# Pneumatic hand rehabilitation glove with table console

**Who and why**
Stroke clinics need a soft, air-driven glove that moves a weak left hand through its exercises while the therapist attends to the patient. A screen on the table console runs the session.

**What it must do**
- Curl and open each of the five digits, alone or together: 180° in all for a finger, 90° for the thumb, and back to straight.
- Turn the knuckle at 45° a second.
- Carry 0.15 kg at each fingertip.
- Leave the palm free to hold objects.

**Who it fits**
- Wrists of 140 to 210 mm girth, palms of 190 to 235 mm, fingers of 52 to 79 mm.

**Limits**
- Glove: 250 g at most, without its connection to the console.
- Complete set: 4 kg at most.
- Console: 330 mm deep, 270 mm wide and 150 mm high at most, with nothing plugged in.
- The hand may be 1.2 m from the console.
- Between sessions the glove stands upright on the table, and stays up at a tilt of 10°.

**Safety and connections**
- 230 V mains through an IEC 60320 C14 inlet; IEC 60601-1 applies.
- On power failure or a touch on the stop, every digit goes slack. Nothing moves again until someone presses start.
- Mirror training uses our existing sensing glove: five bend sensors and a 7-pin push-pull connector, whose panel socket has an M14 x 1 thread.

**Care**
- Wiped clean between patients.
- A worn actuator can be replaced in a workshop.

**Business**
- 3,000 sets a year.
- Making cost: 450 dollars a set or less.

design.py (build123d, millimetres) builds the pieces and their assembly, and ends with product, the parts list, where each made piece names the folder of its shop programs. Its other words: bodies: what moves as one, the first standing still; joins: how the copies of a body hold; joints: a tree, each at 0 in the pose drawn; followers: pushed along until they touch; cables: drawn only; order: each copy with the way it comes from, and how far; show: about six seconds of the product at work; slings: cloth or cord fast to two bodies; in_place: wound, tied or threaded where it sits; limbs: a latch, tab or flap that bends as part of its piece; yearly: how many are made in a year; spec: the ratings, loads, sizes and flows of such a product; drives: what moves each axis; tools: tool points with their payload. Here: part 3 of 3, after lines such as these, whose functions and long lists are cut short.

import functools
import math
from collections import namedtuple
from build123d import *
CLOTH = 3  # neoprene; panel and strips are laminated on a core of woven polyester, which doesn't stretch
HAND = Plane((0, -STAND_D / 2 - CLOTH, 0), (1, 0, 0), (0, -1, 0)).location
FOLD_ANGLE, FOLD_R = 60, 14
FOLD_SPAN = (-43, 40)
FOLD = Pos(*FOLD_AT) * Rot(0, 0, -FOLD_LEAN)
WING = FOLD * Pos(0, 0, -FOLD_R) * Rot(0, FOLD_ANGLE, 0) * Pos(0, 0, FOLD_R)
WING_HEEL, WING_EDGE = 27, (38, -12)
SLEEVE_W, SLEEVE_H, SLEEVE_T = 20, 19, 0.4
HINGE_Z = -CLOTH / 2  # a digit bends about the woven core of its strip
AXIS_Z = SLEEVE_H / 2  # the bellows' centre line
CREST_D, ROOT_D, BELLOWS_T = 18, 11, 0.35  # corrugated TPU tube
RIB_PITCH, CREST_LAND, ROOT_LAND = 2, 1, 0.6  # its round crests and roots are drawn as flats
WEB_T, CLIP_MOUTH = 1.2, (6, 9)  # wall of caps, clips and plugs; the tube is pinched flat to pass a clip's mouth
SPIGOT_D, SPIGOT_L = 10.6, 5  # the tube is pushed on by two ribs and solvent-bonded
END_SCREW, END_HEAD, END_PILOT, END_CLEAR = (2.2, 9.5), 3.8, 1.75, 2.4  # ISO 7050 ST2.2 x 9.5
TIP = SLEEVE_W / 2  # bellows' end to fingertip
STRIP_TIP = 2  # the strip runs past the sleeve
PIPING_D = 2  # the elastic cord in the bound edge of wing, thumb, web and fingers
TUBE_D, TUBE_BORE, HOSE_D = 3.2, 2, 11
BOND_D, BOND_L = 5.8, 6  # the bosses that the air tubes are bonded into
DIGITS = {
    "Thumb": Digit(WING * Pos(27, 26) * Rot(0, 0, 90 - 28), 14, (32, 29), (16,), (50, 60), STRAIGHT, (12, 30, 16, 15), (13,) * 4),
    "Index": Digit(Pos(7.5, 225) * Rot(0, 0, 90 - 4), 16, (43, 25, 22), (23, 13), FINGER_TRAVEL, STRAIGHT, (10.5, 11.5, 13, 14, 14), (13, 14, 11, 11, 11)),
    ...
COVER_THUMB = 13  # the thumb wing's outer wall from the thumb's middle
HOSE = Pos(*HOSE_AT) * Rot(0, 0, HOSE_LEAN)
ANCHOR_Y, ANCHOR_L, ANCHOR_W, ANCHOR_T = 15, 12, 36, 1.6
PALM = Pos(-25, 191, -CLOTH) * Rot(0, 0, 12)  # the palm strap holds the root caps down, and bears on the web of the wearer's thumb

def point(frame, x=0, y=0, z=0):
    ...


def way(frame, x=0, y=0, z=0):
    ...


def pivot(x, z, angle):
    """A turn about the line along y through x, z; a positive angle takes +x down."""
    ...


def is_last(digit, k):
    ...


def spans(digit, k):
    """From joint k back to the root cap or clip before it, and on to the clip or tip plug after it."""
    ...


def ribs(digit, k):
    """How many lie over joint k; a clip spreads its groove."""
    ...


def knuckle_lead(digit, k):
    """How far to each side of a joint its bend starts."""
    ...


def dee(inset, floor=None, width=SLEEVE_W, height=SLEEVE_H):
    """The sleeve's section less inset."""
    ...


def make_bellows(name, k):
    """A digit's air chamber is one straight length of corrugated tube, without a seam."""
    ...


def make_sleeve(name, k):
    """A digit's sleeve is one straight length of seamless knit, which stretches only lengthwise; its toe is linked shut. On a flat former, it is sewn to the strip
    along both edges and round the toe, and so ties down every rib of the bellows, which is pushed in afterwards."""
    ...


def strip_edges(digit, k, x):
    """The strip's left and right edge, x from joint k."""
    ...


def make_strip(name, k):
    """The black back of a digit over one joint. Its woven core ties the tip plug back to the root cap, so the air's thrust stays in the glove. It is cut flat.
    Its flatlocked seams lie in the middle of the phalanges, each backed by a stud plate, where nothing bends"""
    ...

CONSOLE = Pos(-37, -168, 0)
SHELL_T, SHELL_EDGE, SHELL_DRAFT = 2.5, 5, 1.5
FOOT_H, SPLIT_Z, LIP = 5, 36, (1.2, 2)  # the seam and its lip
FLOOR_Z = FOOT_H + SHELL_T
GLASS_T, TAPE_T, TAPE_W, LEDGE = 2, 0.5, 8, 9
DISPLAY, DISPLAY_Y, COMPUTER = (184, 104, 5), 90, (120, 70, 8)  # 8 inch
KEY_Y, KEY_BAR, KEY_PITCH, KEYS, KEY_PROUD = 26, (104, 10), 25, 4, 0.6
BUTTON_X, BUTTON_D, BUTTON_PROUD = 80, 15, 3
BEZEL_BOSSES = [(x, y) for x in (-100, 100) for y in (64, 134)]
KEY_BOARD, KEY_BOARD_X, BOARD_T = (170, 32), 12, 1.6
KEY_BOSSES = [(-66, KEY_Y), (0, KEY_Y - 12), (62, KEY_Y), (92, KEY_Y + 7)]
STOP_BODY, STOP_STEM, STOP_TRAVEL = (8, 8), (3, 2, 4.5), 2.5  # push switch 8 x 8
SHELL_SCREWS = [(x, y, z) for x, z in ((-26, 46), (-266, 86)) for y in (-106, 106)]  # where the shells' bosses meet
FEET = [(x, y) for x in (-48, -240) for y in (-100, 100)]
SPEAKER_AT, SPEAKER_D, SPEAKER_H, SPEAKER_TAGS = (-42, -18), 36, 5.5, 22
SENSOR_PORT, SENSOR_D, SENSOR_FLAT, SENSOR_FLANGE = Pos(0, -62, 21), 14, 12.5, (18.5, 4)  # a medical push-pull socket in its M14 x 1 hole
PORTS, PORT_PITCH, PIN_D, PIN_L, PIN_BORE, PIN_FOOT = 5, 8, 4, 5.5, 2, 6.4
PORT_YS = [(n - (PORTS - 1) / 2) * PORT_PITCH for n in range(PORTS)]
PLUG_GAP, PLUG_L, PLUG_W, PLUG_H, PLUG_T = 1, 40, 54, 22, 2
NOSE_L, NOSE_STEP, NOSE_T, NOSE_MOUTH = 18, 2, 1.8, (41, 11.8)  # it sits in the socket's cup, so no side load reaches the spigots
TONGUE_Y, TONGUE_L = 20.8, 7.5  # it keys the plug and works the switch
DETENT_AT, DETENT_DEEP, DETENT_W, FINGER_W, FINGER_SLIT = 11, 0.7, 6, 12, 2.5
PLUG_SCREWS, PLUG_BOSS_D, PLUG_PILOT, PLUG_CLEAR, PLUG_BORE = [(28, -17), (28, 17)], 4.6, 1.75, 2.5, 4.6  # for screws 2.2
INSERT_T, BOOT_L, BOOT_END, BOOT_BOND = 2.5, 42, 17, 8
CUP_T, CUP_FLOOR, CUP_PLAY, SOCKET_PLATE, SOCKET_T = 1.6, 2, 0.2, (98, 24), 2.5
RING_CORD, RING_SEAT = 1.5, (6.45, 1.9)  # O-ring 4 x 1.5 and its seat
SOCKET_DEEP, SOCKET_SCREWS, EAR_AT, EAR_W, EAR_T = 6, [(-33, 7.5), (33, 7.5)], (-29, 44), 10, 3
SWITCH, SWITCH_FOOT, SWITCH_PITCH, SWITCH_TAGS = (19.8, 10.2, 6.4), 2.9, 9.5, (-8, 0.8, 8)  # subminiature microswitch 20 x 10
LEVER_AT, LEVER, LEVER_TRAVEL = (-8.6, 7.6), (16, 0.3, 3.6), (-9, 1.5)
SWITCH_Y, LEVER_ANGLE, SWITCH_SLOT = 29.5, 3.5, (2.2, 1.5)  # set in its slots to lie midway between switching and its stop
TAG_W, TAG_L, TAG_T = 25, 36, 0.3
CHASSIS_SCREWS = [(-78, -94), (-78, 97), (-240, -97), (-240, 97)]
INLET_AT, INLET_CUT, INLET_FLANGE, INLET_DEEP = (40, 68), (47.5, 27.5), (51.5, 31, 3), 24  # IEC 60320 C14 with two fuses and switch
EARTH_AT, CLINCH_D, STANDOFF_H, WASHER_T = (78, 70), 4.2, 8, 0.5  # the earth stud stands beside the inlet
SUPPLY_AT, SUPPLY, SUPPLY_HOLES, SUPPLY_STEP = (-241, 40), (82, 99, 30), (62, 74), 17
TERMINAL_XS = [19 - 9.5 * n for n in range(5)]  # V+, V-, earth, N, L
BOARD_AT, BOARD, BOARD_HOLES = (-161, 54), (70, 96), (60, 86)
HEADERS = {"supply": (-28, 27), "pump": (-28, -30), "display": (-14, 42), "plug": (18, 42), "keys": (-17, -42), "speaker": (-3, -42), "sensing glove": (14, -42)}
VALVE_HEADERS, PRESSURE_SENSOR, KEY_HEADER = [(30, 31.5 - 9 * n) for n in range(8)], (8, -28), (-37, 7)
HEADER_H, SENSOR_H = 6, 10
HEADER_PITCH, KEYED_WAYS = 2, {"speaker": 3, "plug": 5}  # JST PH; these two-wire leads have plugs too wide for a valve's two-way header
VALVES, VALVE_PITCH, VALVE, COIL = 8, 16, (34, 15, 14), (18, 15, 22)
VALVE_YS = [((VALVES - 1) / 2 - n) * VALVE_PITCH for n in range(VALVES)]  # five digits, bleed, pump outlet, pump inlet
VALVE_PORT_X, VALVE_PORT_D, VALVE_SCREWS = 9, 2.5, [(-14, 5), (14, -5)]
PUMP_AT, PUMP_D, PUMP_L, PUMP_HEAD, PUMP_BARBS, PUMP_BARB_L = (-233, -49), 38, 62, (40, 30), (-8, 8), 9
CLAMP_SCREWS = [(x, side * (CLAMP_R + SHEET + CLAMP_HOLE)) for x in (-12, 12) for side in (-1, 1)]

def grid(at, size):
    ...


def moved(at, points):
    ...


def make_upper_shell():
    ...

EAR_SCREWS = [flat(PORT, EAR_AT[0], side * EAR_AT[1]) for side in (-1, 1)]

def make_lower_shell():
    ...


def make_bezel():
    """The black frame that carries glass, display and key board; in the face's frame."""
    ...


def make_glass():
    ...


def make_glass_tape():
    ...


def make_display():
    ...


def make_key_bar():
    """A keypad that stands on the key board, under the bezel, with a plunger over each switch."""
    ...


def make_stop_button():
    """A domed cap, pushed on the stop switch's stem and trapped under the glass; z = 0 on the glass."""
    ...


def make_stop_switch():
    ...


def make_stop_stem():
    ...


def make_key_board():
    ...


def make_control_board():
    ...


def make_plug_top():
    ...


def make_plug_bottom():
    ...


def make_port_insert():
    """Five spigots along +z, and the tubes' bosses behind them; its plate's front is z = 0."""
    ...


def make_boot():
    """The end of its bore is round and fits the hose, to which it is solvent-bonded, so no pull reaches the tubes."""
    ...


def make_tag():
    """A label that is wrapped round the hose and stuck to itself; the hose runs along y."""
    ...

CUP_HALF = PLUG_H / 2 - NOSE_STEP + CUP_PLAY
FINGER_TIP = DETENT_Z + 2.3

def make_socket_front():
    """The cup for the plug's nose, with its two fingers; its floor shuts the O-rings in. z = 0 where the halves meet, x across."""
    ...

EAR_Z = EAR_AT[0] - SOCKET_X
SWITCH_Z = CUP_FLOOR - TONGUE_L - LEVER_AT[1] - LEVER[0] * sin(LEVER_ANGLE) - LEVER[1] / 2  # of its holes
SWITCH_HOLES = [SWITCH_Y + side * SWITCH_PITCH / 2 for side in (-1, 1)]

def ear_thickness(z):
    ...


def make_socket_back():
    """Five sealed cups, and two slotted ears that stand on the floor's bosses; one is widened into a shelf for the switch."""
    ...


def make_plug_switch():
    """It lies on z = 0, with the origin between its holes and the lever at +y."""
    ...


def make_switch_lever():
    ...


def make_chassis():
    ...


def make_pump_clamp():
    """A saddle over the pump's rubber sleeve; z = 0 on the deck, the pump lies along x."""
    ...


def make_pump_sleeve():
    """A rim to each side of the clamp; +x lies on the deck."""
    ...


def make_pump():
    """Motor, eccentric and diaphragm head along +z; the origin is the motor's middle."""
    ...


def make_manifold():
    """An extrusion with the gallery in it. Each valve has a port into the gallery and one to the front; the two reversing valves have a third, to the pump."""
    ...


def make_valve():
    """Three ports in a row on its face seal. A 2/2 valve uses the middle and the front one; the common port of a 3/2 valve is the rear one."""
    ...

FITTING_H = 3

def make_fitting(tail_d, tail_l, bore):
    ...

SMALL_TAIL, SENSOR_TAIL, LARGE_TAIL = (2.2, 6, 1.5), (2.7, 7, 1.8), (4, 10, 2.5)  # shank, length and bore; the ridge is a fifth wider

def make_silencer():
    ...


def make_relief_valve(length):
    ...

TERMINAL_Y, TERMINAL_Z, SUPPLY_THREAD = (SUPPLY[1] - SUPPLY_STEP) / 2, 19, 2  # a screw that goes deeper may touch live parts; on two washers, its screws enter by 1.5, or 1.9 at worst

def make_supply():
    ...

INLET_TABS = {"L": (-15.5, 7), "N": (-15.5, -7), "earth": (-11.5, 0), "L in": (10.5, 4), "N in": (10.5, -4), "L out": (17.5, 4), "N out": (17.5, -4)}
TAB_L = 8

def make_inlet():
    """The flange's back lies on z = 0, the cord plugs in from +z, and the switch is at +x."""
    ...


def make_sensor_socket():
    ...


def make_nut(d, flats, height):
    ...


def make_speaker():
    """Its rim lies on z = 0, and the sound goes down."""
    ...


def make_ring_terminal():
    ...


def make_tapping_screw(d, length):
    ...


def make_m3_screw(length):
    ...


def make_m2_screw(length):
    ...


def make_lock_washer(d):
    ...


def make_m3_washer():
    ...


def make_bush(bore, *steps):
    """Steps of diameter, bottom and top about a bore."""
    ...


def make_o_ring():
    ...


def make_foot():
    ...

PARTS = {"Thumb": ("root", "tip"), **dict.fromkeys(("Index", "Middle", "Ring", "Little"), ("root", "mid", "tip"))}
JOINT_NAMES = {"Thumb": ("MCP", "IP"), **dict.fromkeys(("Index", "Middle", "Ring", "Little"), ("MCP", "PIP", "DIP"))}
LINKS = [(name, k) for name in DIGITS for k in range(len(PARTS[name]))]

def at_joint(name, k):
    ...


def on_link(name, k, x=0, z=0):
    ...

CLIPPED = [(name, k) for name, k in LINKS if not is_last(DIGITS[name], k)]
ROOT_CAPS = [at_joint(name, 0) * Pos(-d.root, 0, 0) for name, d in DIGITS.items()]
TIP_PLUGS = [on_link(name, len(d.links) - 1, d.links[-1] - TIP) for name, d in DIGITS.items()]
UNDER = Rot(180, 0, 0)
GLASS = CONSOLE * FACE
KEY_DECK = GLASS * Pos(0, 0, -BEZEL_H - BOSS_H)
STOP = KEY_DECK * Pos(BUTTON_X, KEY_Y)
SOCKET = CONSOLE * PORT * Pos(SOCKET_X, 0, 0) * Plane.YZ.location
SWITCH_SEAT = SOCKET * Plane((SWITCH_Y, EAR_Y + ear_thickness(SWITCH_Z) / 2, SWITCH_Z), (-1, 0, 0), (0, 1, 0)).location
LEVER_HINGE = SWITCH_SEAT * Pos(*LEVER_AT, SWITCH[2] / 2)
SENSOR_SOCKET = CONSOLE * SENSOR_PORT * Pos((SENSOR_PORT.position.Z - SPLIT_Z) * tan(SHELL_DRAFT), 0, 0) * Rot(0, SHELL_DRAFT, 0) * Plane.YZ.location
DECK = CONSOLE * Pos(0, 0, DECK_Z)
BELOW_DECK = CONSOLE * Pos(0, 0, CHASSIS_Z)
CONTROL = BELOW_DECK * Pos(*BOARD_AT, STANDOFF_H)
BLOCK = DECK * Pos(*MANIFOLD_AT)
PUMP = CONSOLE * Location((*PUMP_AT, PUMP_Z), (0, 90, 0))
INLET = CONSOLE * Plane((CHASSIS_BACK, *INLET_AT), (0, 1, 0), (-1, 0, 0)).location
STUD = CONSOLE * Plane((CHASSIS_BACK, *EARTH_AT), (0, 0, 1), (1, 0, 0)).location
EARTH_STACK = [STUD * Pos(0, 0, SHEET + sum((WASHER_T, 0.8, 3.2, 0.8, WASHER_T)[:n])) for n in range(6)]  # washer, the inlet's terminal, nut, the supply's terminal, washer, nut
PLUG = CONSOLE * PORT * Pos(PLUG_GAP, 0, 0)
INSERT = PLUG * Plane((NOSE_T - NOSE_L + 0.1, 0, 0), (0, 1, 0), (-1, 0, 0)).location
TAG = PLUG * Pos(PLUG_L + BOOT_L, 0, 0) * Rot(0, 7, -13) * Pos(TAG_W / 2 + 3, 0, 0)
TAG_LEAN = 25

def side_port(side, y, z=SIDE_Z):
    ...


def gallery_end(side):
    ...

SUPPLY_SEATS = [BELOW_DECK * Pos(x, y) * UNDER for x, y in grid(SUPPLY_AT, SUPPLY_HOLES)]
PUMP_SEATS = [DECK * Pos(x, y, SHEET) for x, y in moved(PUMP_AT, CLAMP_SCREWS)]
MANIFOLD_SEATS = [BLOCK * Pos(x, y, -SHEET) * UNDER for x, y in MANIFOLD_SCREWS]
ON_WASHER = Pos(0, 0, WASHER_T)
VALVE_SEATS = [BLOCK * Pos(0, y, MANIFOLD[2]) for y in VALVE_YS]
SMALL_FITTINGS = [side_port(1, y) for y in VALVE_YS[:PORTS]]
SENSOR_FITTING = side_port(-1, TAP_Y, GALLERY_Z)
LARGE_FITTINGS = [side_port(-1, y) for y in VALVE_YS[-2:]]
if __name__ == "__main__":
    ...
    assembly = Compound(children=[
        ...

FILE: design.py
        at_joint("Index", 0) * make_sleeve("Index", 0),  # Index root sleeve-1
        at_joint("Index", 1) * make_strip("Index", 1),  # Index mid strip-1
        at_joint("Index", 1) * make_bellows("Index", 1),  # Index mid bellows-1
        at_joint("Index", 1) * make_sleeve("Index", 1),  # Index mid sleeve-1
        at_joint("Index", 2) * make_strip("Index", 2),  # Index tip strip-1
        at_joint("Index", 2) * make_bellows("Index", 2),  # Index tip bellows-1
        at_joint("Index", 2) * make_sleeve("Index", 2),  # Index tip sleeve-1
        at_joint("Middle", 0) * make_strip("Middle", 0),  # Middle root strip-1
        at_joint("Middle", 0) * make_bellows("Middle", 0),  # Middle root bellows-1
        at_joint("Middle", 0) * make_sleeve("Middle", 0),  # Middle root sleeve-1
        at_joint("Middle", 1) * make_strip("Middle", 1),  # Middle mid strip-1
        at_joint("Middle", 1) * make_bellows("Middle", 1),  # Middle mid bellows-1
        at_joint("Middle", 1) * make_sleeve("Middle", 1),  # Middle mid sleeve-1
        at_joint("Middle", 2) * make_strip("Middle", 2),  # Middle tip strip-1
        at_joint("Middle", 2) * make_bellows("Middle", 2),  # Middle tip bellows-1
        at_joint("Middle", 2) * make_sleeve("Middle", 2),  # Middle tip sleeve-1
        at_joint("Ring", 0) * make_strip("Ring", 0),  # Ring root strip-1
        at_joint("Ring", 0) * make_bellows("Ring", 0),  # Ring root bellows-1
        at_joint("Ring", 0) * make_sleeve("Ring", 0),  # Ring root sleeve-1
        at_joint("Ring", 1) * make_strip("Ring", 1),  # Ring mid strip-1
        at_joint("Ring", 1) * make_bellows("Ring", 1),  # Ring mid bellows-1
        at_joint("Ring", 1) * make_sleeve("Ring", 1),  # Ring mid sleeve-1
        at_joint("Ring", 2) * make_strip("Ring", 2),  # Ring tip strip-1
        at_joint("Ring", 2) * make_bellows("Ring", 2),  # Ring tip bellows-1
        at_joint("Ring", 2) * make_sleeve("Ring", 2),  # Ring tip sleeve-1
        at_joint("Little", 0) * make_strip("Little", 0),  # Little root strip-1
        at_joint("Little", 0) * make_bellows("Little", 0),  # Little root bellows-1
        at_joint("Little", 0) * make_sleeve("Little", 0),  # Little root sleeve-1
        at_joint("Little", 1) * make_strip("Little", 1),  # Little mid strip-1
        at_joint("Little", 1) * make_bellows("Little", 1),  # Little mid bellows-1
        at_joint("Little", 1) * make_sleeve("Little", 1),  # Little mid sleeve-1
        at_joint("Little", 2) * make_strip("Little", 2),  # Little tip strip-1
        at_joint("Little", 2) * make_bellows("Little", 2),  # Little tip bellows-1
        at_joint("Little", 2) * make_sleeve("Little", 2),  # Little tip sleeve-1
        PLUG * UNDER * make_plug_bottom(),  # Plug bottom-1
        PLUG * make_plug_top(),  # Plug top-1
        INSERT * make_port_insert(),  # Port insert-1
        PLUG * Pos(PLUG_L, 0, 0) * make_boot(),  # Boot-1
        *[PLUG * UNDER * Pos(x, y, PLUG_T) * make_tapping_screw(2.2, 9.5) for x, y in PLUG_SCREWS],  # Plug screw
        TAG * Rot(-TAG_LEAN, 0, 0) * Plane((0, 0, 0), (0, 0, -1), (0, 1, 0)).location * make_tag(),  # Hose tag-1
        CONSOLE * make_lower_shell(),  # Lower shell-1
        *[CONSOLE * Pos(x, y, FOOT_H) * make_foot() for x, y in FEET],  # Foot
        CONSOLE * Pos(*SPEAKER_AT, FLOOR_Z + 1) * make_speaker(),  # Speaker-1
        SENSOR_SOCKET * make_sensor_socket(),  # Sensing glove socket-1
        SENSOR_SOCKET * Pos(0, 0, -SHELL_T) * UNDER * make_nut(SENSOR_D, 17, 2.5),  # Socket nut-1
        SOCKET * make_socket_back(),  # Air socket back-1
        SOCKET * make_socket_front(),  # Air socket front-1
        *[SOCKET * Pos(y, 0, -RING_SEAT[1] / 2) * make_o_ring() for y in PORT_YS],  # O-ring
        *[SOCKET * Pos(x, y, CUP_FLOOR) * make_tapping_screw(2.9, 9.5) for x, y in SOCKET_SCREWS],  # Socket screw
        SWITCH_SEAT * make_plug_switch(),  # Plug switch-1
        LEVER_HINGE * Rot(0, 0, LEVER_ANGLE) * make_switch_lever(),  # Plug switch lever-1
        *[SWITCH_SEAT * Pos(SWITCH_Y - x, 0, SWITCH[2]) * make_m2_screw(12) for x in SWITCH_HOLES],  # Switch screw
        *[SWITCH_SEAT * Pos(SWITCH_Y - x, 0, -ear_thickness(SWITCH_Z)) * UNDER * make_nut(2, 4, 1.6) for x in SWITCH_HOLES],  # Switch nut
        *[BELOW_DECK * Pos(x, y, ear_thickness(EAR_Z)) * make_tapping_screw(2.9, 9.5) for x, y in EAR_SCREWS],  # Ear screw
        BELOW_DECK * make_chassis(),  # Chassis-1
        *[DECK * Pos(x, y) * make_tapping_screw(2.9, 9.5) for x, y in CHASSIS_SCREWS],  # Chassis screw
        *[BELOW_DECK * Pos(x, y) * make_bush(3, (CLINCH_D, 0, STANDOFF_H)) for x, y in grid(BOARD_AT, BOARD_HOLES)],  # Standoff
        *[BELOW_DECK * Pos(x, y) * UNDER * make_bush(3, (CLINCH_D, -0.9, 0), (6.3, 0, 1.5)) for x, y in moved(PUMP_AT, CLAMP_SCREWS)],  # Clinch nut
        STUD * make_bush(0, (4, 0, 12)),  # Earth stud-1
        *[EARTH_STACK[n] * make_lock_washer(4) for n in (0, 4)],  # Earth lock washer
        *[EARTH_STACK[n] * Rot(0, 0, turn) * make_ring_terminal() for n, turn in ((1, 0), (3, 180))],  # Ring terminal
        *[EARTH_STACK[n] * make_nut(4, 7, 3.2) for n in (2, 5)],  # Earth nut
        INLET * make_inlet(),  # Mains inlet-1
        DECK * Pos(*SUPPLY_AT) * make_supply(),  # Power supply-1
        *[seat * make_lock_washer(3) for seat in SUPPLY_SEATS + PUMP_SEATS + MANIFOLD_SEATS],  # Lock washer
        *[seat * ON_WASHER * make_m3_washer() for seat in SUPPLY_SEATS],  # Supply washer
        *[seat * ON_WASHER * ON_WASHER * make_m3_screw(4) for seat in SUPPLY_SEATS],  # Supply screw
        CONTROL * make_control_board(),  # Control board-1
        *[CONTROL * Pos(x, y, BOARD_T) * make_m3_screw(6) for x, y in grid((0, 0), BOARD_HOLES)],  # Board screw
        PUMP * make_pump(),  # Pump-1
        PUMP * make_pump_sleeve(),  # Pump sleeve-1
        DECK * Pos(*PUMP_AT) * make_pump_clamp(),  # Pump clamp-1
        *[seat * ON_WASHER * make_m3_screw(6) for seat in PUMP_SEATS],  # Pump screw
        BLOCK * make_manifold(),  # Manifold-1
        *[seat * ON_WASHER * make_m3_screw(8) for seat in MANIFOLD_SEATS],  # Manifold screw
        *[seat * make_valve() for seat in VALVE_SEATS[:PORTS]],  # Finger valve
        VALVE_SEATS[PORTS] * make_valve(),  # Bleed valve-1
        *[seat * make_valve() for seat in VALVE_SEATS[-2:]],  # Reversing valve
        *[seat * Pos(x, y, VALVE[2]) * make_m3_screw(20) for seat in VALVE_SEATS for x, y in VALVE_SCREWS],  # Valve screw
        *[port * make_fitting(*SMALL_TAIL) for port in SMALL_FITTINGS],  # Small fitting
        SENSOR_FITTING * make_fitting(*SENSOR_TAIL),  # Sensor fitting-1
        *[port * make_fitting(*LARGE_TAIL) for port in LARGE_FITTINGS],  # Large fitting
        *[side_port(1, y) * make_silencer() for y in VALVE_YS[PORTS:]],  # Silencer
        gallery_end(-1) * make_relief_valve(22),  # Relief valve-1
        gallery_end(1) * make_relief_valve(14),  # Vacuum relief valve-1
        CONSOLE * make_upper_shell(),  # Upper shell-1
        *[CONSOLE * Pos(x, y, z - SHELL_T) * UNDER * make_tapping_screw(2.9, 9.5) for x, y, z in SHELL_SCREWS],  # Shell screw
        GLASS * make_bezel(),  # Bezel-1
        *[KEY_DECK * Pos(x, y, -SHELL_T) * UNDER * make_tapping_screw(2.9, 9.5) for x, y in BEZEL_BOSSES],  # Bezel screw
        GLASS * Pos(0, 0, -GLASS_T - TAPE_T) * make_glass_tape(),  # Glass tape-1
        GLASS * make_glass(),  # Glass-1
        GLASS * Pos(0, DISPLAY_Y, -GLASS_T) * make_display(),  # Display-1
        GLASS * Pos(0, KEY_Y) * make_key_bar(),  # Key bar-1
        KEY_DECK * Pos(KEY_BOARD_X, KEY_Y, -BOARD_T) * make_key_board(),  # Key board-1
        *[KEY_DECK * Pos(x, y, -BOARD_T) * UNDER * make_tapping_screw(2.9, 9.5) for x, y in KEY_BOSSES],  # Key board screw
        STOP * make_stop_switch(),  # Stop switch-1
        STOP * make_stop_stem(),  # Stop switch stem-1
        GLASS * Pos(BUTTON_X, KEY_Y) * make_stop_button(),  # Stop button-1
    ])


def made(name, material, finish, folder=None, **more):
    return {name: {"folder": folder or name.lower().replace(" ", "_"), "material": material, "finish": finish, **more}}


def bought(name, what, material, finish, grams, threads=(), **more):
    return {name: {"bought": what, "material": material, "finish": finish, "grams": grams, **({"threads": list(threads)} if threads else {}), **more}}


def thread(male, d, pitch, start, end, x=0, y=0):
    return {"male": male, "d": d, "pitch": pitch, "from": [x, y, start], "to": [x, y, end]}


def put(copies, direction, travel):
    return {"put": [copies] if isinstance(copies, str) else list(copies), "from": list(direction), "travel": travel}


def many(name, count, first=1):
    return [f"{name}-{n}" for n in range(first, first + count)]


def piece(name, k, kind):
    return f"{name} {PARTS[name][k]} {kind}"


def body(name, k):
    return f"{name} {PARTS[name][k]}".lower() if k >= 0 else "base"


def joint(name, k):
    return f"{name.lower()} {JOINT_NAMES[name][k]}"


def holder(name, k):
    """The stiff piece on link k that holds the bellows, and the plate under it."""
    n = list(DIGITS).index(name) + 1
    if (name, k) in CLIPPED:
        clip = CLIPPED.index((name, k)) + 1
        return f"Clip-{clip}", f"Stud plate-{clip}"
    return (f"Root cap-{n}", f"Root stud plate-{n}") if k < 0 else (f"Tip plug-{n}", f"Tip stud plate-{n}")


BLACK, OUT = "black fabric", way(HAND, z=1)
pieces = {
    **made("Stand foot", "acrylic", "clear"),
    **made("Stand", "acrylic", "clear"),
    **made("Back panel", "fabric", BLACK),
    **made("Wrist strap", "fabric", BLACK),
    **made("Strap binding", "fabric", BLACK),
    **made("Cuff binding", "fabric", BLACK),
    **made("Hook tape", "fabric", BLACK),
    **made("Palm strap", "fabric", BLACK),
    **made("Palm hook tape", "fabric", BLACK),
    **made("Thenar strap", "fabric", BLACK),
    **made("Thenar hook tape", "fabric", BLACK),
    **made("Thumb pocket", "fabric", BLACK),
    **made("Fingertip pocket", "fabric", BLACK),
    **made("Ring pocket", "fabric", BLACK),
    **made("Little pocket", "fabric", BLACK),
    **made("Stall strap", "fabric", BLACK),
    **made("Little stall strap", "fabric", BLACK),
    **made("Finger loop", "fabric", BLACK),
    **made("Cover", "silicone", "#eeeff1 rubber"),
    **made("Oval", "silicone", "#f4581e rubber"),
    **made("Thumb oval", "silicone", "#f4581e rubber"),
    **made("Hose anchor", "TPU", "white plastic"),
    **made("Root cap", "ABS", "white plastic"),
    **made("Clip", "ABS", "white plastic"),
    **made("Tip plug", "ABS", "white plastic"),
    **made("Stud plate", "TPU", "black plastic"),
    **made("Tip stud plate", "ABS", "black plastic"),
    **made("Root stud plate", "ABS", "black plastic", "tip_stud_plate"),
    **bought("Plate screw", "countersunk tapping screw ISO 7050 ST2.2 x 9.5, A2", "stainless steel 304", "stainless steel", 0.2, [thread(True, END_SCREW[0], -0.8, -1, -END_SCREW[1])]),
}
STALLS = dict(zip(DIGITS, ("Thumb pocket-1", *many("Fingertip pocket", 2), "Ring pocket-1", "Little pocket-1")))
STALL_STRAPS = dict(zip(list(DIGITS)[1:], (*many("Stall strap", 3), "Little stall strap-1")))
bodies = {"base": []}
joins = [
    ["Stand-1", "Stand foot-1", "glue"],  # solvent cement
    *[[copy, "Back panel-1", "sew"] for copy in ("Wrist strap-1", "Palm strap-1", "Thenar strap-1", "Hose anchor-1")],
    *[[copy, "Wrist strap-1", "sew"] for copy in ("Strap binding-1", "Cuff binding-1", "Hook tape-1")],
    ["Palm hook tape-1", "Palm strap-1", "sew"],
    ["Thenar hook tape-1", "Thenar strap-1", "sew"],
    ["Thumb root strip-1", "Thenar strap-1", "sew"],
    ["Cover-1", "Back panel-1", "snap"],
    *[[copy, "Cover-1", "snap"] for copy in (*many("Oval", 4), "Thumb oval-1")],
]
joints, slings, drives, tools, flows = [], [], [], [], []
sewing, actuators, lining = [], [], []

# A digit has one valve and one air chamber, so one drive. It is listed at the knuckle; the same air bends the other joints until the finger or the grasp stops it.
# Gross, 157 mm2 at 100 kPa give 0.17 N m about the middle of the strip, and 0.1 N m back at -60 kPa. The rating is what bellows and sleeve leave at full curl:
# 0.14 to 0.15 N m, or 2.9 N at a fingertip in a grasp and 1.5 N at the end of a straight finger, which is the payload.
# The thrust of 15.7 N goes from the tip plug through its plate into the strip's woven core, 60 N a mm of width for 100%, and back to the root cap:
# a digit grows by 1.3 mm, and no thrust reaches its stall. The sewn sleeve lets a rib lift by 0.5 and stray by 3 at most, so the bellows can't bow out.
# At full curl each of the sleeve's seams bears 0.5 N a mm, of 3.
# Worn, the back of a finger grows by 28 mm in a curl of 180 degrees: the finger slides 15 toward the toe of its long stall, and the glove rides the rest with the skin of hand and wrist.
BAR, RELIEF_BAR, PUMP_BAR = 1.0, 1.1, 1.3
RIB_RATE, KNIT_RATE = 0.55, 0.05  # N to open one rib by 1 mm; N to stretch each mm of the sleeve's girth by 100%
DEAD_RIBS = 2  # on a spigot
MEAN_D = (CREST_D + ROOT_D) / 2 - BELLOWS_T


def thrust(bar):
    """N along a bellows."""
    return 0.1 * bar * math.pi / 4 * MEAN_D ** 2

def knuckle_torque(digit, bar):
    """N m at full curl: the air's thrust, less the springs of bellows and sleeve."""
    arm, angle = AXIS_Z - HINGE_Z, math.radians(digit.travel[0])
    bellows = RIB_RATE / (ribs(digit, 0) - DEAD_RIBS) * (arm ** 2 + MEAN_D ** 2 / 8)
    sleeve = KNIT_RATE * dee(0).outer_wire().length / sum(spans(digit, 0)) * (arm ** 2 + SLEEVE_W ** 2 / 8)
    return round((thrust(bar) * arm - (bellows + sleeve) * angle) / 1000, 3)


for n, (name, digit) in enumerate(DIGITS.items()):
    links = range(len(digit.links))
    count, long = sum(ribs(digit, k) for k in links), digit.root + sum(digit.links)
    tube = f"corrugated TPU tube {CREST_D} x {ROOT_D}, wall {BELLOWS_T}, round ribs at {RIB_PITCH}, straight, by the metre, cut to {count} ribs for the {name.lower()}"
    knit = f"seamless elastane knit tube, 22 across, stretches 200% lengthwise at {KNIT_RATE} N/mm, by the metre, cut to {long + TIP:.0f} for the {name.lower()}"
    strips, chamber, sleeves = ([piece(name, k, kind) + "-1" for k in links] for kind in ("strip", "bellows", "sleeve"))
    (cap, root_plate), (plug, tip_plate), stall, loop = holder(name, -1), holder(name, links[-1]), STALLS[name], f"Finger loop-{n + 1}"
    root_screws, tip_screws = (many("Plate screw", 2, 2 * plate + 1) for plate in (n, n + len(DIGITS)))
    palmward = [way(on_link(name, k), z=-1) for k in links]
    inward = [way(at_joint(name, k) * pivot(0, 0, digit.bends[k] / 2), z=-1) for k in links]
    joins += [[chamber[0], cap, "glue"], [chamber[-1], plug, "glue"], *[[strip, loop, "sew"] for strip in strips[:2]], [stall, strips[-1], "sew"]]
    joins.append([stall, strips[-2] if name in STALL_STRAPS else loop, "sew"])  # the thumb's loop is its stall's strap
    slings.append([stall, body(name, links[-2]), body(name, links[-1])])
    clipping, buttoning = [], []
    for k in links:
        (own, plate), length = holder(name, k), sum(spans(digit, k))
        pieces |= made(piece(name, k, "strip"), "fabric", BLACK)
        pieces |= bought(piece(name, k, "bellows"), tube, "TPU", "#eeeff1 rubber", round(0.08 * length, 1), tube=ROOT_D)
        pieces |= bought(piece(name, k, "sleeve"), knit, "fabric", "#eeeff1 fabric", round(0.015 * length, 1))
        bodies[body(name, k)] = [strips[k], chamber[k], sleeves[k], own, plate]
        joins += [[strips[k], strips[k - 1] if k else "Back panel-1", "sew"], [sleeves[k], strips[k], "sew"]]
        joints.append({"name": joint(name, k), "type": "hinge", "on": body(name, k - 1), "moves": body(name, k), "flexes": chamber[k], **({"holds_by": "load"} if k else {}),
                       "at": point(at_joint(name, k), z=HINGE_Z), "axis": way(at_joint(name, k), y=1), "range": [-digit.bends[k], digit.travel[k] - digit.bends[k]]})
        slings += [[copy, body(name, k - 1), body(name, k)] for copy in (strips[k], sleeves[k], chamber[k])]
        if not is_last(digit, k):
            joins += [[own, plate, "snap"], *[[copy, own, "snap"] for copy in chamber[k:k + 2]], *[[copy, plate, "sew"] for copy in strips[k:k + 2]]]
            clipping.append(put(own, palmward[k], 20))
            buttoning.append(put(plate, palmward[k], 8))
    bodies[body(name, 0)].append(loop)
    bodies[body(name, links[-1])] += [*tip_screws, stall]
    lining.append(put(stall, inward[-1], 3))
    if name in STALL_STRAPS:
        bodies[body(name, 1)].append(STALL_STRAPS[name])
        joins.append([STALL_STRAPS[name], strips[1], "sew"])
        lining.append({"put": [STALL_STRAPS[name]], "in_place": "wound"})
    lining.append(put(loop, palmward[0], 3))
    drives.append({"joint": joint(name, 0), "by": [cap, chamber[0]], "rated": knuckle_torque(digit, BAR), "peak": knuckle_torque(digit, RELIEF_BAR), "speed": 45})
    tools.append({"on": plug, "at": point(TIP_PLUGS[n], TIP / 2, 0, -CLOTH), "payload_kg": 0.15})
    flows.append({"of": "air", "bar": BAR, "in": point(ROOT_CAPS[n], -BOND_L / 2, 0, AXIS_Z), "out": point(TIP_PLUGS[n], -SPIGOT_L / 2, 0, AXIS_Z), "bore": 1.2})
    sewing += [
        {"group": f"{name.lower()} cloth", "steps": [{"put": sleeves}, *[put(strips[k], inward[k], 4) for k in links]]},
        put(f"@{name.lower()} cloth", way(ROOT_CAPS[n], 1), 10)]
    actuators += [  # each is built straight, tested for leaks, pushed into its sleeve from the root, and fastened from the palm side
        {"group": f"{name.lower()} actuator", "steps": [{"put": chamber}, put(cap, way(ROOT_CAPS[n], -1), 8), put(plug, way(TIP_PLUGS[n], 1), 8), *clipping]},
        {"put": [f"@{name.lower()} actuator"], "along": sleeves[0]},
        put(tip_plate, palmward[-1], 8), put(tip_screws, palmward[-1], 10), *buttoning,
        put(root_plate, way(ROOT_CAPS[n], z=-1), 8), put(root_screws, way(ROOT_CAPS[n], z=-1), 10)]

glove_order = [
    {"put": ["Back panel-1"]},
    *sewing,
    *actuators,
    *lining,  # stalls and straps are blind-stitched from the palm side: the needle stays within the neoprene
    {"group": "palm strap", "steps": [{"put": ["Palm strap-1"]}, put("Palm hook tape-1", way(HAND * PALM, y=-1), 20)]},
    put("@palm strap", way(HAND * PALM, y=-1), 25),
    {"group": "thenar strap", "steps": [{"put": ["Thenar strap-1"]}, put("Thenar hook tape-1", OUT, 3)]},
    put("@thenar strap", way(HAND * FOLD, y=-1), 65),
    put("Hose anchor-1", OUT, 30),
    {"group": "strap", "steps": [{"put": ["Wrist strap-1"]}, {"put": ["Strap binding-1", "Cuff binding-1"], "in_place": "wound"}, put("Hook tape-1", (0, 0, 1), 80)]},  # the bindings are sewn on as they are laid round
    {"put": ["@strap"], "in_place": "wound"},
    {"group": "cover", "steps": [{"put": ["Cover-1"]}, put(many("Oval", 4), OUT, 10), put("Thumb oval-1", way(HAND * WING, z=1), 10)]},
    put("@cover", way(HAND * FOLD * Rot(0, FOLD_ANGLE / 2, 0), z=1), 40),
]


def grasp(**shares):
    """Each named digit curled by its share of the full travel."""
    return {joint(name, k): round(shares[name] * DIGITS[name].travel[k] - DIGITS[name].bends[k]) for name, k in LINKS if name in shares}


show = [
    {"move": grasp(Ring=0, Little=0), "seconds": 2},
    {"move": grasp(Thumb=0.5, Index=0.7, Middle=0.75, Ring=0.9, Little=0.9), "seconds": 2},
    {"move": grasp(Thumb=0, Index=0, Middle=0), "seconds": 2},
]


def standard(what, *names):
    return {name: {"bought": what} for name in names}


WHITE, M5, M10 = "#f1f0ec plastic", [thread(True, 5, 0.8, 0, -4.5)], [thread(True, 10, 1, 0, -8)]
STOP_SWITCH, MICROSWITCH = "PCB push switch 8 x 8, momentary, two break contacts, 5 N, 30 V 0.1 A", "snap-action lever switch 20 x 10, 5 A, with solder tags"
pieces |= {
    **made("Plug bottom", "ABS", WHITE),
    **made("Plug top", "ABS", WHITE),
    **made("Port insert", "ABS", WHITE),
    **made("Boot", "TPU", "#cfcac0 rubber"),
    **made("Hose tag", "PET", "#d5d5d8 plastic", flexible=True),
    **made("Lower shell", "PC-ABS V0", WHITE),
    **made("Upper shell", "PC-ABS V0", WHITE),
    **made("Bezel", "PC-ABS V0", "black plastic"),
    **made("Glass tape", "foam", "black foam"),
    **made("Key bar", "silicone", "#1c1c1e rubber"),
    **made("Stop button", "ABS", "#f4481e plastic"),
    **made("Air socket back", "ABS", WHITE),
    **made("Air socket front", "ABS", WHITE),
    **made("Chassis", "galvanised steel DX51D", "zinc steel"),
    **made("Pump clamp", "galvanised steel DX51D", "zinc steel"),
    **made("Pump sleeve", "rubber EPDM", "black rubber"),
    **made("Manifold", "aluminium 6061-T6", "aluminium"),
    **made("Control board", "FR4", "green plastic"),
    **made("Key board", "FR4", "green plastic"),
    **bought("Glass", "toughened touch glass 217 x 150 x 2, black", "glass", "#0d0d0f glass", 155),
    **bought("Display", "8 inch LCD with display computer, 5 V 5 W", "steel", "black plastic", 230),
    **bought("Stop switch", STOP_SWITCH, "PA6", "black plastic", 1),
    **bought("Stop switch stem", STOP_SWITCH, "acetal (POM)", "white plastic", 0.1),
    **bought("Plug switch", MICROSWITCH, "PBT-GF30", "black plastic", 1.6),
    **bought("Plug switch lever", MICROSWITCH, "stainless spring steel 301", "stainless steel", 0.15),
    **bought("Lock washer", "toothed lock washer DIN 6798 A 3.2", "spring steel", "zinc steel", 0.06),
    **bought("Earth lock washer", "toothed lock washer DIN 6798 A 4.3", "spring steel", "zinc steel", 0.14),
    **bought("Speaker", "speaker 36 mm 32 ohm 0.5 W", "steel", "black plastic", 7),
    **bought("Sensing glove socket", "medical push-pull panel socket, 7 pins, M14 x 1", "PPSU", "#f4581e plastic", 4, [thread(True, SENSOR_D, 1, 0, -14)]),
    **bought("Socket nut", "panel nut M14 x 1", "brass", "nickel", 2, [thread(False, SENSOR_D, 1, 0, 2.5)]),
    **bought("Mains inlet", "IEC 60320 C14 medical inlet with two fuses T1A, one in each lead, and two-pole switch, snap-in, 250 V", "PA6", "black plastic", 28),
    **bought("Power supply", "enclosed power supply 230 V to 24 V 50 W, 2.2 A, 99 x 82 x 30, medical grade", "aluminium", "aluminium", 230,
             [thread(False, 3, 0.5, 0, SUPPLY_THREAD, x, y) for x, y in grid((0, 0), SUPPLY_HOLES)]),
    **bought("Ring terminal", "ring terminal M4, 1.5 mm2", "copper", "tin", 0.8),
    **bought("Pump", "diaphragm air pump with motor 24 V 24 W, 15 L/min, +130 / -70 kPa", "steel", "zinc steel", 290),
    **bought("Finger valve", "solenoid air valve 2/2, normally open, 24 V 2 W, orifice 2, -70 to 200 kPa, with face seal", "PBT-GF30", "black plastic", 38),
    **bought("Bleed valve", "solenoid air valve 2/2, normally open, 24 V 2 W, orifice 2, -70 to 200 kPa, with face seal", "PBT-GF30", "black plastic", 38),
    **bought("Reversing valve", "solenoid air valve 3/2, 24 V 2 W, orifice 2, -70 to 200 kPa, with face seal", "PBT-GF30", "black plastic", 38),
    **bought("Small fitting", "miniature barb fitting M5 for tube 3.2 x 2, with sealing ring", "brass", "nickel", 1.8, M5),
    **bought("Sensor fitting", "miniature barb fitting M5 for tube 4 x 2.5, with sealing ring", "brass", "nickel", 1.9, M5),
    **bought("Large fitting", "miniature barb fitting M5 for tube 6 x 4, with sealing ring", "brass", "nickel", 2.2, M5),
    **bought("Silencer", "sintered filter silencer M5", "bronze", "bronze", 3, M5),
    **bought("Relief valve", "relief valve M10 x 1, opens at 110 kPa, with sealing ring", "brass", "brass", 26, M10),
    **bought("Vacuum relief valve", "vacuum relief valve M10 x 1, opens at -60 kPa, with sealing ring", "brass", "brass", 20, M10),
    **standard("TAPPING 2.2x9.5", "Plug screw"),
    **standard("TAPPING 2.9x9.5", "Socket screw", "Ear screw", "Chassis screw", "Shell screw", "Bezel screw", "Key board screw"),
    **standard("ISO7045 M2x12", "Switch screw"),
    **standard("ISO4032 M2", "Switch nut"),
    **standard("ISO7045 M3x4", "Supply screw"),
    **standard("ISO7089 M3", "Supply washer"),
    **standard("ISO7045 M3x6", "Board screw", "Pump screw"),
    **standard("ISO7045 M3x8", "Manifold screw"),
    **standard("ISO7045 M3x20", "Valve screw"),
    **standard("STANDOFF M3x8", "Standoff"),
    **standard("CLINCH M3", "Clinch nut"),
    **standard("STUD M4x12", "Earth stud"),
    **standard("ISO4032 M4", "Earth nut"),
    **standard("ORING 4x1.5", "O-ring"),
    **standard("FOOT 16x5", "Foot"),
}
FACE_UP = way(GLASS, z=1)
bodies["stop button"] = ["Stop button-1", "Stop switch stem-1"]
joints.append({"name": "stop", "type": "slide", "on": "base", "moves": "stop button", "at": point(STOP), "axis": -FACE_UP, "range": [0, STOP_TRAVEL]})  # the switch's own spring returns it
bodies["plug"] = ["Plug bottom-1", "Plug top-1", "Port insert-1", "Boot-1", *many("Plug screw", 2), "Hose tag-1"]
joints.append({"name": "plug", "type": "slide", "on": "base", "moves": "plug", "at": point(PLUG), "axis": way(PLUG, 1), "range": [0, NOSE_L + TONGUE_L], "comes_out": True, "holds_by": ["upper detent", "Plug top-1"]})
bodies["lever"] = ["Plug switch lever-1"]
joints.append({"name": "plug switch", "type": "hinge", "on": "base", "moves": "lever", "at": point(LEVER_HINGE), "axis": way(LEVER_HINGE, z=-1), "range": LEVER_TRAVEL})
FINGERS = {"upper detent": (1, "Plug top-1"), "lower detent": (-1, "Plug bottom-1")}
limbs = [{"name": name, "of": "Air socket front-1", "box": [(-FINGER_W / 2 - 1, side * PLUG_H / 2 - 3, CUP_FLOOR + 0.1), (FINGER_W / 2 + 1, side * PLUG_H / 2 + 3, FINGER_TIP + 1)],
          "at": point(SOCKET, 0, side * (CUP_HALF + CUP_T / 2), CUP_FLOOR), "axis": way(SOCKET, -side), "range": [0, 4.2]} for name, (side, _) in FINGERS.items()]
followers = [{"joint": "plug switch", "between": ["Plug switch lever-1", "Plug top-1"], "toward": -1},
             *[{"joint": name, "between": [name, half], "toward": -1} for name, (_, half) in FINGERS.items()]]
flows += [{"of": "air", "bar": BAR, "in": point(SOCKET, y, 0, -SOCKET_DEEP - BOND_L / 2), "out": point(INSERT, y, 0, -INSERT_T - BOND_L / 2), "bore": 1.2} for y in PORT_YS]
joins += [
    *[[copy, "Chassis-1", "press"] for copy in (*many("Standoff", 4), *many("Clinch nut", 4), "Earth stud-1")],  # self-clinching: the sheet flows into their undercut, which is left out
    *[[copy, "Lower shell-1", "glue"] for copy in (*many("Foot", 4), "Speaker-1")],
    ["Mains inlet-1", "Chassis-1", "snap"],
    ["Pump sleeve-1", "Pump-1", "press"],
    ["Glass tape-1", "Bezel-1", "glue"],
    ["Glass tape-1", "Glass-1", "glue"],
    ["Display-1", "Glass-1", "glue"],  # optically bonded
    ["Stop switch-1", "Key board-1", "solder"],
    ["Stop button-1", "Stop switch stem-1", "press"],
    *[[copy, "Boot-1", "clamp"] for copy in ("Plug bottom-1", "Plug top-1")],
]

UP, DOWN, FORE, AFT, FAR, NEAR = (0, 0, 1), (0, 0, -1), (1, 0, 0), (-1, 0, 0), (0, 1, 0), (0, -1, 0)
console_order = [
    {"put": ["Lower shell-1"]},
    put(many("Foot", 4), DOWN, 10),
    put("Speaker-1", UP, 40),
    put("Sensing glove socket-1", way(SENSOR_SOCKET, z=1), 20),
    {"put": ["Socket nut-1"], "path": [way(SENSOR_SOCKET, z=-18), (0, 0, 40)]},
    {"group": "air socket", "steps": [
        {"put": ["Air socket back-1"]}, put(many("O-ring", PORTS), FORE, 10), put("Air socket front-1", FORE, 10), put(many("Socket screw", 2), FORE, 25),
        put(["Plug switch-1", "Plug switch lever-1"], AFT, 20), put(many("Switch screw", 2), UP, 15), put(many("Switch nut", 2), DOWN, 5)]},
    {"put": ["@air socket"], "path": [[-3.2, 0, 0], [0, 0, 40]]},
    put(many("Ear screw", 2), UP, 30),
    {"group": "chassis", "steps": [
        {"put": ["Chassis-1"]}, put(many("Standoff", 4), DOWN, 12), put(many("Clinch nut", 4), DOWN, 5), put("Power supply-1", UP, 90), put(many("Lock washer", 4), DOWN, 5),
        put(many("Supply washer", 4), DOWN, 5), put(many("Supply screw", 4), DOWN, 10),
        put("Earth stud-1", AFT, 15), *[put(copy, FORE, 15) for copy in ("Earth lock washer-1", "Ring terminal-1", "Earth nut-1", "Ring terminal-2", "Earth lock washer-2", "Earth nut-2")],
        put("Mains inlet-1", AFT, 40),
        {"group": "pump", "steps": [{"put": ["Pump-1"]}, put("Pump sleeve-1", AFT, 70)]},
        put("@pump", UP, 90), put("Pump clamp-1", UP, 90), put(many("Lock washer", 4, 5), UP, 60), put(many("Pump screw", 4), UP, 60),
        put("Control board-1", UP, 40), put(many("Board screw", 4), UP, 20),
        {"group": "valve bank", "steps": [
            {"put": ["Manifold-1"]}, put("Relief valve-1", NEAR, 15), put("Vacuum relief valve-1", FAR, 15),
            put([*many("Small fitting", PORTS), *many("Silencer", 3)], FORE, 10), put(["Sensor fitting-1", *many("Large fitting", 2)], AFT, 10),
            put([*many("Finger valve", PORTS), "Bleed valve-1", *many("Reversing valve", 2)], UP, 10), put(many("Valve screw", 2 * VALVES), UP, 45)]},
        put("@valve bank", UP, 80), put(many("Lock washer", 2, 9), DOWN, 5), put(many("Manifold screw", 2), DOWN, 10)]},
    put("@chassis", UP, 90),
    put(many("Chassis screw", 4), UP, 60),
    {"group": "top", "steps": [
        {"put": ["Upper shell-1"]},
        {"group": "screen", "steps": [
            {"put": ["Bezel-1"]}, put("Glass tape-1", FACE_UP, 10),
            {"group": "glass", "steps": [{"put": ["Glass-1"]}, put("Display-1", -FACE_UP, 10)]},
            put("@glass", FACE_UP, 25), put("Key bar-1", -FACE_UP, 20),
            {"group": "keys", "steps": [{"put": ["Key board-1"]}, put(["Stop switch-1", "Stop switch stem-1"], FACE_UP, 10), put("Stop button-1", FACE_UP, 10)]},
            put("@keys", -FACE_UP, 25), put(many("Key board screw", len(KEY_BOSSES)), -FACE_UP, 15)]},
        put("@screen", UP, 110), put(many("Bezel screw", 4), -FACE_UP, 15)]},
    put("@top", UP, 80),
    put(many("Shell screw", 4), DOWN, 100),
]
plug_order = [{"put": ["Plug bottom-1"]}, put(["Port insert-1", "Boot-1"], UP, 25), put("Plug top-1", UP, 25), put(many("Plug screw", 2), DOWN, 25)]


def at(frame, place=(0, 0, 0), along=UP, on="base"):
    """A place on a cable, and the way it runs there."""
    return [on, point(frame, *place), way(frame, *along).normalized()]


def inside(x, y, z, *along):
    return at(CONSOLE, (x, y, z), along)


def cable(d, finish, *through):
    return {"d": d, "finish": finish, "through": list(through)}


def pair(apart, *through):
    """A red and a black wire side by side, from terminals that lie apart along y."""
    return [cable(1.3, colour, *[[on, place + Vector(0, side * (1 if n else apart / 2), 0), along] for n, (on, place, along) in enumerate(through)]) for side, colour in ((1, "red rubber"), (-1, LEAD))]


def header(place, along=DOWN):
    return at(CONTROL, (*place, BOARD_T + HEADER_H), along)


def keyed_pair(name, apart, *through):
    """A pair that ends in the two outer ways of its plug, the red wire on pin 1."""
    (x, y), outer = HEADERS[name], (KEYED_WAYS[name] - 1) * HEADER_PITCH / 2
    return [cable(wire["d"], wire["finish"], *wire["through"], header((x + side * outer, y))) for side, wire in zip((-1, 1), pair(apart, *through))]


def tab(name, along=DOWN):
    return at(INLET, (*INLET_TABS[name], -INLET_DEEP - TAB_L), along)


def terminal(n, along=DOWN):
    return at(DECK * Pos(*SUPPLY_AT), (TERMINAL_XS[n], TERMINAL_Y, TERMINAL_Z), along)


def in_hose(frame, n):
    """Where tube n lies in the hose's section."""
    return frame * Rot(72 * (n - 2), 0, 0) * Pos(0, 0, 2.9)


def piping(name):
    """Up a strip's right edge, round its tip, and down its left edge."""
    digit, inset = DIGITS[name], PIPING_D / 2
    last, r = len(digit.links) - 1, (digit.left[-1] + digit.right[-1]) / 2
    leads = [max(knuckle_lead(digit, k), 2) for k in range(last + 1)]
    marks = [(k, x) for k, length in enumerate(digit.links) for x in (leads[k], length + STRIP_TIP - r if k == last else length - leads[k + 1])]
    up = [at(on_link(name, k), (x, strip_edges(digit, k, x)[1][1] + inset, 0), FORE, body(name, k)) for k, x in marks]
    tip = at(on_link(name, last), (digit.links[last] + STRIP_TIP - inset, digit.left[-1] - r, 0), FAR, body(name, last))
    down = [at(on_link(name, k), (x, strip_edges(digit, k, x)[0][1] - inset, 0), (-digit.links[k], digit.left[k + 1] - digit.left[k + 2], 0), body(name, k)) for k, x in reversed(marks)]
    return [*up, tip, *down]


TABLE, TUBE, LEAD = Pos(0, 0, 0), "clear", "black rubber"
HOSE_ROOT = HAND * HOSE * Pos(0, ANCHOR_Y + ANCHOR_L / 2, HOSE_D / 2 + 0.1) * Rot(0, 0, -90)
HOSE_END = PLUG * Pos(PLUG_L + BOOT_L - BOOT_BOND, 0, 0)
OVER_FOLD = [at(HAND * WING, (2, -3, 8), (-1, -0.1, -0.1)), at(HAND, (16, 179, 6), (-1, 0.1, 0.05)), at(HAND, (-6, 177, 3.5), (-1, -0.2, 0))]  # the thumb's tube
WING_HEM = [at(HAND * WING, (WING_HEEL - PIPING_D / 2, FOLD_SPAN[0], 0), (WING_EDGE[0] - WING_HEEL, WING_EDGE[1] - FOLD_SPAN[0], 0)),
            at(HAND * WING, (WING_EDGE[0] - PIPING_D, WING_EDGE[1], 0), FAR), at(ROOT_CAPS[0], (0, -COVER_THUMB - PIPING_D / 2, 0), FORE)]

# Rails:
#   230 V, 0.4 A: inlet, a fuse T1A in each lead, two-pole switch, supply. Earth goes under its own nut on the chassis' stud, and on to the supply.
#   24 V, 2.2 A, of which 1.95 A are drawn at most: supply to the control board's J1, fuse T2.5A.
#   24 V drive, 1.7 A at most: through relay K1 and transistor Q4 in series. The start key pulls K1 in, and it holds itself through the stop button's first break contact.
#     K1 closes without load; Q4 follows 5 ms later and ramps the rail up at 2 A. The button's second break contact shuts Q4 off, and the controller reads it.
#     After a touch on the stop, either cuts the rail until the start key is pressed again: the pump stands, and all digits vent and spring straight.
#     The controller reads K1's output, and won't start with it welded.
#   5 V, 1.2 A: converter U1, for controller, display, keys, speaker and sensors.
# Pump 1 A: Q1, lead from J2. Eight valves 0.08 A each: Q11 to Q18, leads from J11 to J18. Display: serial line, J3. Keys and stop button: J4.
# Sensing glove's five bend sensors: analogue inputs, J5. Plug switch: J6. Speaker: Q3, J7. Pressure sensor U3: its tube from the gallery.
# Each kind of lead has its own plug: supply JST VH, pump XH, and PH with 2 ways for the valves, 3 speaker, 4 display, 5 plug switch, 6 keys, 7 sensing glove.
# Air: to curl, the pump draws through one silencer and blows into the gallery; to open, both reversing valves change over. A digit whose valve is shut stays as it is.
# Two spring valves on the gallery keep it between -60 and +110 kPa, whatever the controller does.
# A full curl of five digits takes 0.25 L of free air, or 1.6 s of the pump.
cables = [
    cable(HOSE_D, "#bdbab3 rubber",  # 1.5 m long; it is drawn as one short loop on the table
          at(HOSE_ROOT, along=FORE), at(HOSE_ROOT, (98, 0, 0), FORE), at(TABLE, (29, -43, 33), (0.68, -0.33, -0.65)), at(TABLE, (60, -68, 10), (0.5, -0.82, -0.27)),
          at(TABLE, (81, -130, 5.5), (0.22, -1, 0)), at(TABLE, (91, -215, 5.5), (0.02, -1, 0)), at(TABLE, (62, -290, 5.5), (-0.2, -1, 0)), at(TABLE, (103, -340, 5.5), FORE),
          at(TABLE, (142, -290, 5.5), (-0.3, 1, 0)), at(TABLE, (104, -205, 6), (-0.05, 1, 0.05)), at(TABLE, (93, -139, 15), (-0.58, 0.8, 0.12)),
          at(TAG, (TAG_W / 2, 0, 0), AFT, "plug"), at(TAG, (-TAG_W / 2, 0, 0), AFT, "plug"), at(HOSE_END, along=AFT, on="plug")),
    cable(PIPING_D, BLACK, *WING_HEM, *piping("Thumb"), at(HAND * FOLD * pivot(0, -FOLD_R, FOLD_ANGLE / 2), (0, FOLD_SPAN[1] - PIPING_D / 2, 0), AFT), *piping("Index")),
    cable(PIPING_D, BLACK, *piping("Middle")),
    cable(PIPING_D, BLACK, *piping("Little")[2 * len(PARTS["Little"]):]),  # from its tip down the outer edge
    *[cable(TUBE_D, TUBE, at(cap, (-WEB_T - BOND_L, 0, AXIS_Z), AFT), *([] if n else OVER_FOLD), at(in_hose(HOSE_ROOT, n), along=FORE)) for n, cap in enumerate(ROOT_CAPS)],
    *[cable(TUBE_D, TUBE, at(INSERT, (y, 0, -INSERT_T - BOND_L), DOWN, "plug"), at(PLUG, (PLUG_SCREWS[0][0], 0.65 * y, 0), (1, -y / 80, 0), "plug"), at(in_hose(HOSE_END, 4 - n), along=FORE, on="plug"))
      for n, y in enumerate(PORT_YS)],
    *[cable(TUBE_D, TUBE, at(SOCKET, (-y, 0, -SOCKET_DEEP - BOND_L), DOWN), at(port, (0, 0, FITTING_H + SMALL_TAIL[1]), DOWN)) for y, port in zip(PORT_YS, SMALL_FITTINGS)],
    *[cable(6, TUBE, at(PUMP, (0, -y, PUMP_L / 2 + PUMP_HEAD[1] + PUMP_BARB_L)), at(port, (0, 0, FITTING_H + LARGE_TAIL[1]), DOWN)) for y, port in zip(PUMP_BARBS, LARGE_FITTINGS)],
    cable(4, TUBE, at(SENSOR_FITTING, (0, 0, FITTING_H + SENSOR_TAIL[1])), inside(-142, -3, 42, -0.3, 0.1, 1), inside(-146, 12, 56, 0, 1, 0), at(CONTROL, (*PRESSURE_SENSOR, BOARD_T + SENSOR_H), DOWN)),
    *[cable(2, colour, tab(pole), inside(-240, 37, z, 0, 1, 0), tab(pole + " in", UP)) for pole, colour, z in (("L", "brown rubber", 61), ("N", "blue rubber", 75))],
    cable(2, "brown rubber", tab("L out"), inside(-243, 68, 63, 0, 1, -0.2), inside(-255, 80, 55, -0.8, 0.2, -0.6), terminal(4)),
    cable(2, "blue rubber", tab("N out"), inside(-238, 72, 70, 0, 1, -0.4), inside(-247, 82, 54, -0.5, 0, -1), terminal(3)),
    cable(2, "green rubber", tab("earth"), inside(-236, 34, 80, 0, 0.5, 1), inside(-258, 68, 94, -0.8, 0.6, 0.1), inside(-272, 77, 96, -1, 0.2, 0), at(EARTH_STACK[1], (16, 0, 2.4), AFT)),
    cable(2, "green rubber", at(EARTH_STACK[3], (-16, 0, 2.4), AFT), inside(-272, 86, 46, 0.8, 0.6, 0), inside(-250, 89, 50, 1, -0.4, 0), terminal(2)),
    *[cable(2, colour, terminal(n, UP), inside(-207 - 4 * n, 81 - 4 * n, 52 + 5 * n, 1, 0, 0), header((HEADERS["supply"][0], HEADERS["supply"][1] + 2 - 4 * n))) for n, colour in enumerate(("red rubber", LEAD))],
    *[cable(1.6, colour, at(PUMP, (0, y, -PUMP_L / 2 - 6), DOWN), inside(-278, PUMP_AT[1] + y, 53, 0, 0, 1), inside(-260, PUMP_AT[1] + y + 6, 68, 1, 0.3, 0), inside(-200, 12 - y / 4, 58, 0.6, 0.7, -0.4),
            header((HEADERS["pump"][0], HEADERS["pump"][1] - y / 10))) for y, colour in ((-13, "red rubber"), (13, LEAD))],
    *[wire for seat, place in zip(VALVE_SEATS, VALVE_HEADERS) for wire in pair(2, at(seat, (-COIL[0] / 2 - 2, 0, VALVE[2] + COIL[2] - 6), AFT), header(place))],
    cable(3, LEAD, at(GLASS, (COMPUTER[0] / 2 - 10, DISPLAY_Y + COMPUTER[1] / 2 - 6, -GLASS_T - DISPLAY[2] - COMPUTER[2]), DOWN),  # its loop lets the top be lifted and laid aside
          inside(-136, 26, 82, -0.5, -0.85, 0), inside(-175, -4, 86, -1, 0, 0), inside(-204, 32, 88, 0, 1, 0), inside(-186, 84, 72, 0.4, 0.7, -0.6), header(HEADERS["display"])),
    cable(3, LEAD, at(KEY_DECK, (KEY_BOARD_X + KEY_HEADER[0], KEY_Y + KEY_HEADER[1], -BOARD_T - HEADER_H), DOWN), inside(-58, -42, 38, -0.6, -0.8, 0.1), inside(-94, -57, 50, -1, 0, 0.2), inside(-160, -12, 58, -0.6, 0.8, 0), header(HEADERS["keys"])),
    *keyed_pair("speaker", SPEAKER_TAGS, at(CONSOLE, (*SPEAKER_AT, FLOOR_Z + 1 + SPEAKER_H)), inside(-56, -42, 30, -0.6, -0.8, 0.2), inside(-94, -56, 44, -1, 0, 0.2), inside(-150, -10, 53, -0.6, 0.8, 0)),
    cable(3.5, LEAD, at(SENSOR_SOCKET, (0, 0, -18), DOWN), inside(-94, -64, 55, -1, 0, 0.4), inside(-130, -18, 64, -0.2, 1, 0), inside(-139, 10, 50, -0.5, 0.3, -1), header(HEADERS["sensing glove"])),
    *keyed_pair("plug", SWITCH_TAGS[1] - SWITCH_TAGS[0], at(SWITCH_SEAT, (sum(SWITCH_TAGS[:2]) / 2, -SWITCH_FOOT - SWITCH[2], SWITCH[2] / 2), NEAR), inside(-66, 94, 36, -1, 0.4, 0.5), inside(-94, 99, 46, -1, 0, 0.1), inside(-130, 97, 48, -1, 0, -0.1)),
]

loads = [{"in": copy, "bar": PUMP_BAR} for copy in ("Manifold-1", "Air socket back-1", "Port insert-1")]
loads += [{"on": STALLS[name], "newtons": 8, "way": way(tip, z=-1)} for name, tip in zip(DIGITS, TIP_PLUGS)]
loads += [{"on": plug, "newtons": round(thrust(RELIEF_BAR), 1), "way": way(tip, 1), "at": point(tip, z=AXIS_Z)} for plug, tip in zip(many("Tip plug", len(DIGITS)), TIP_PLUGS)]

product = {
    "name": "Pneumatic hand rehabilitation glove with console",
    "yearly": 3000,
    "pieces": pieces,
    "bodies": bodies,
    "joins": joins,
    "joints": joints,
    "followers": followers,
    "limbs": limbs,
    "slings": slings,
    "drives": drives,
    "tools": tools,
    "cables": cables,
    "order": [
        *console_order,
        {"group": "plug", "steps": plug_order},
        put("@plug", FORE, 30),
        {"put": ["Hose tag-1"], "in_place": "wound"},
        put("Stand foot-1", UP, 10),
        put("Stand-1", UP, 10),
        {"group": "glove", "steps": glove_order},
        put("@glove", UP, 80),
    ],
    "show": show,
    "spec": {"grams": 3400, "volts": 230, "watts": 54, "flows": flows, "loads": loads},
}
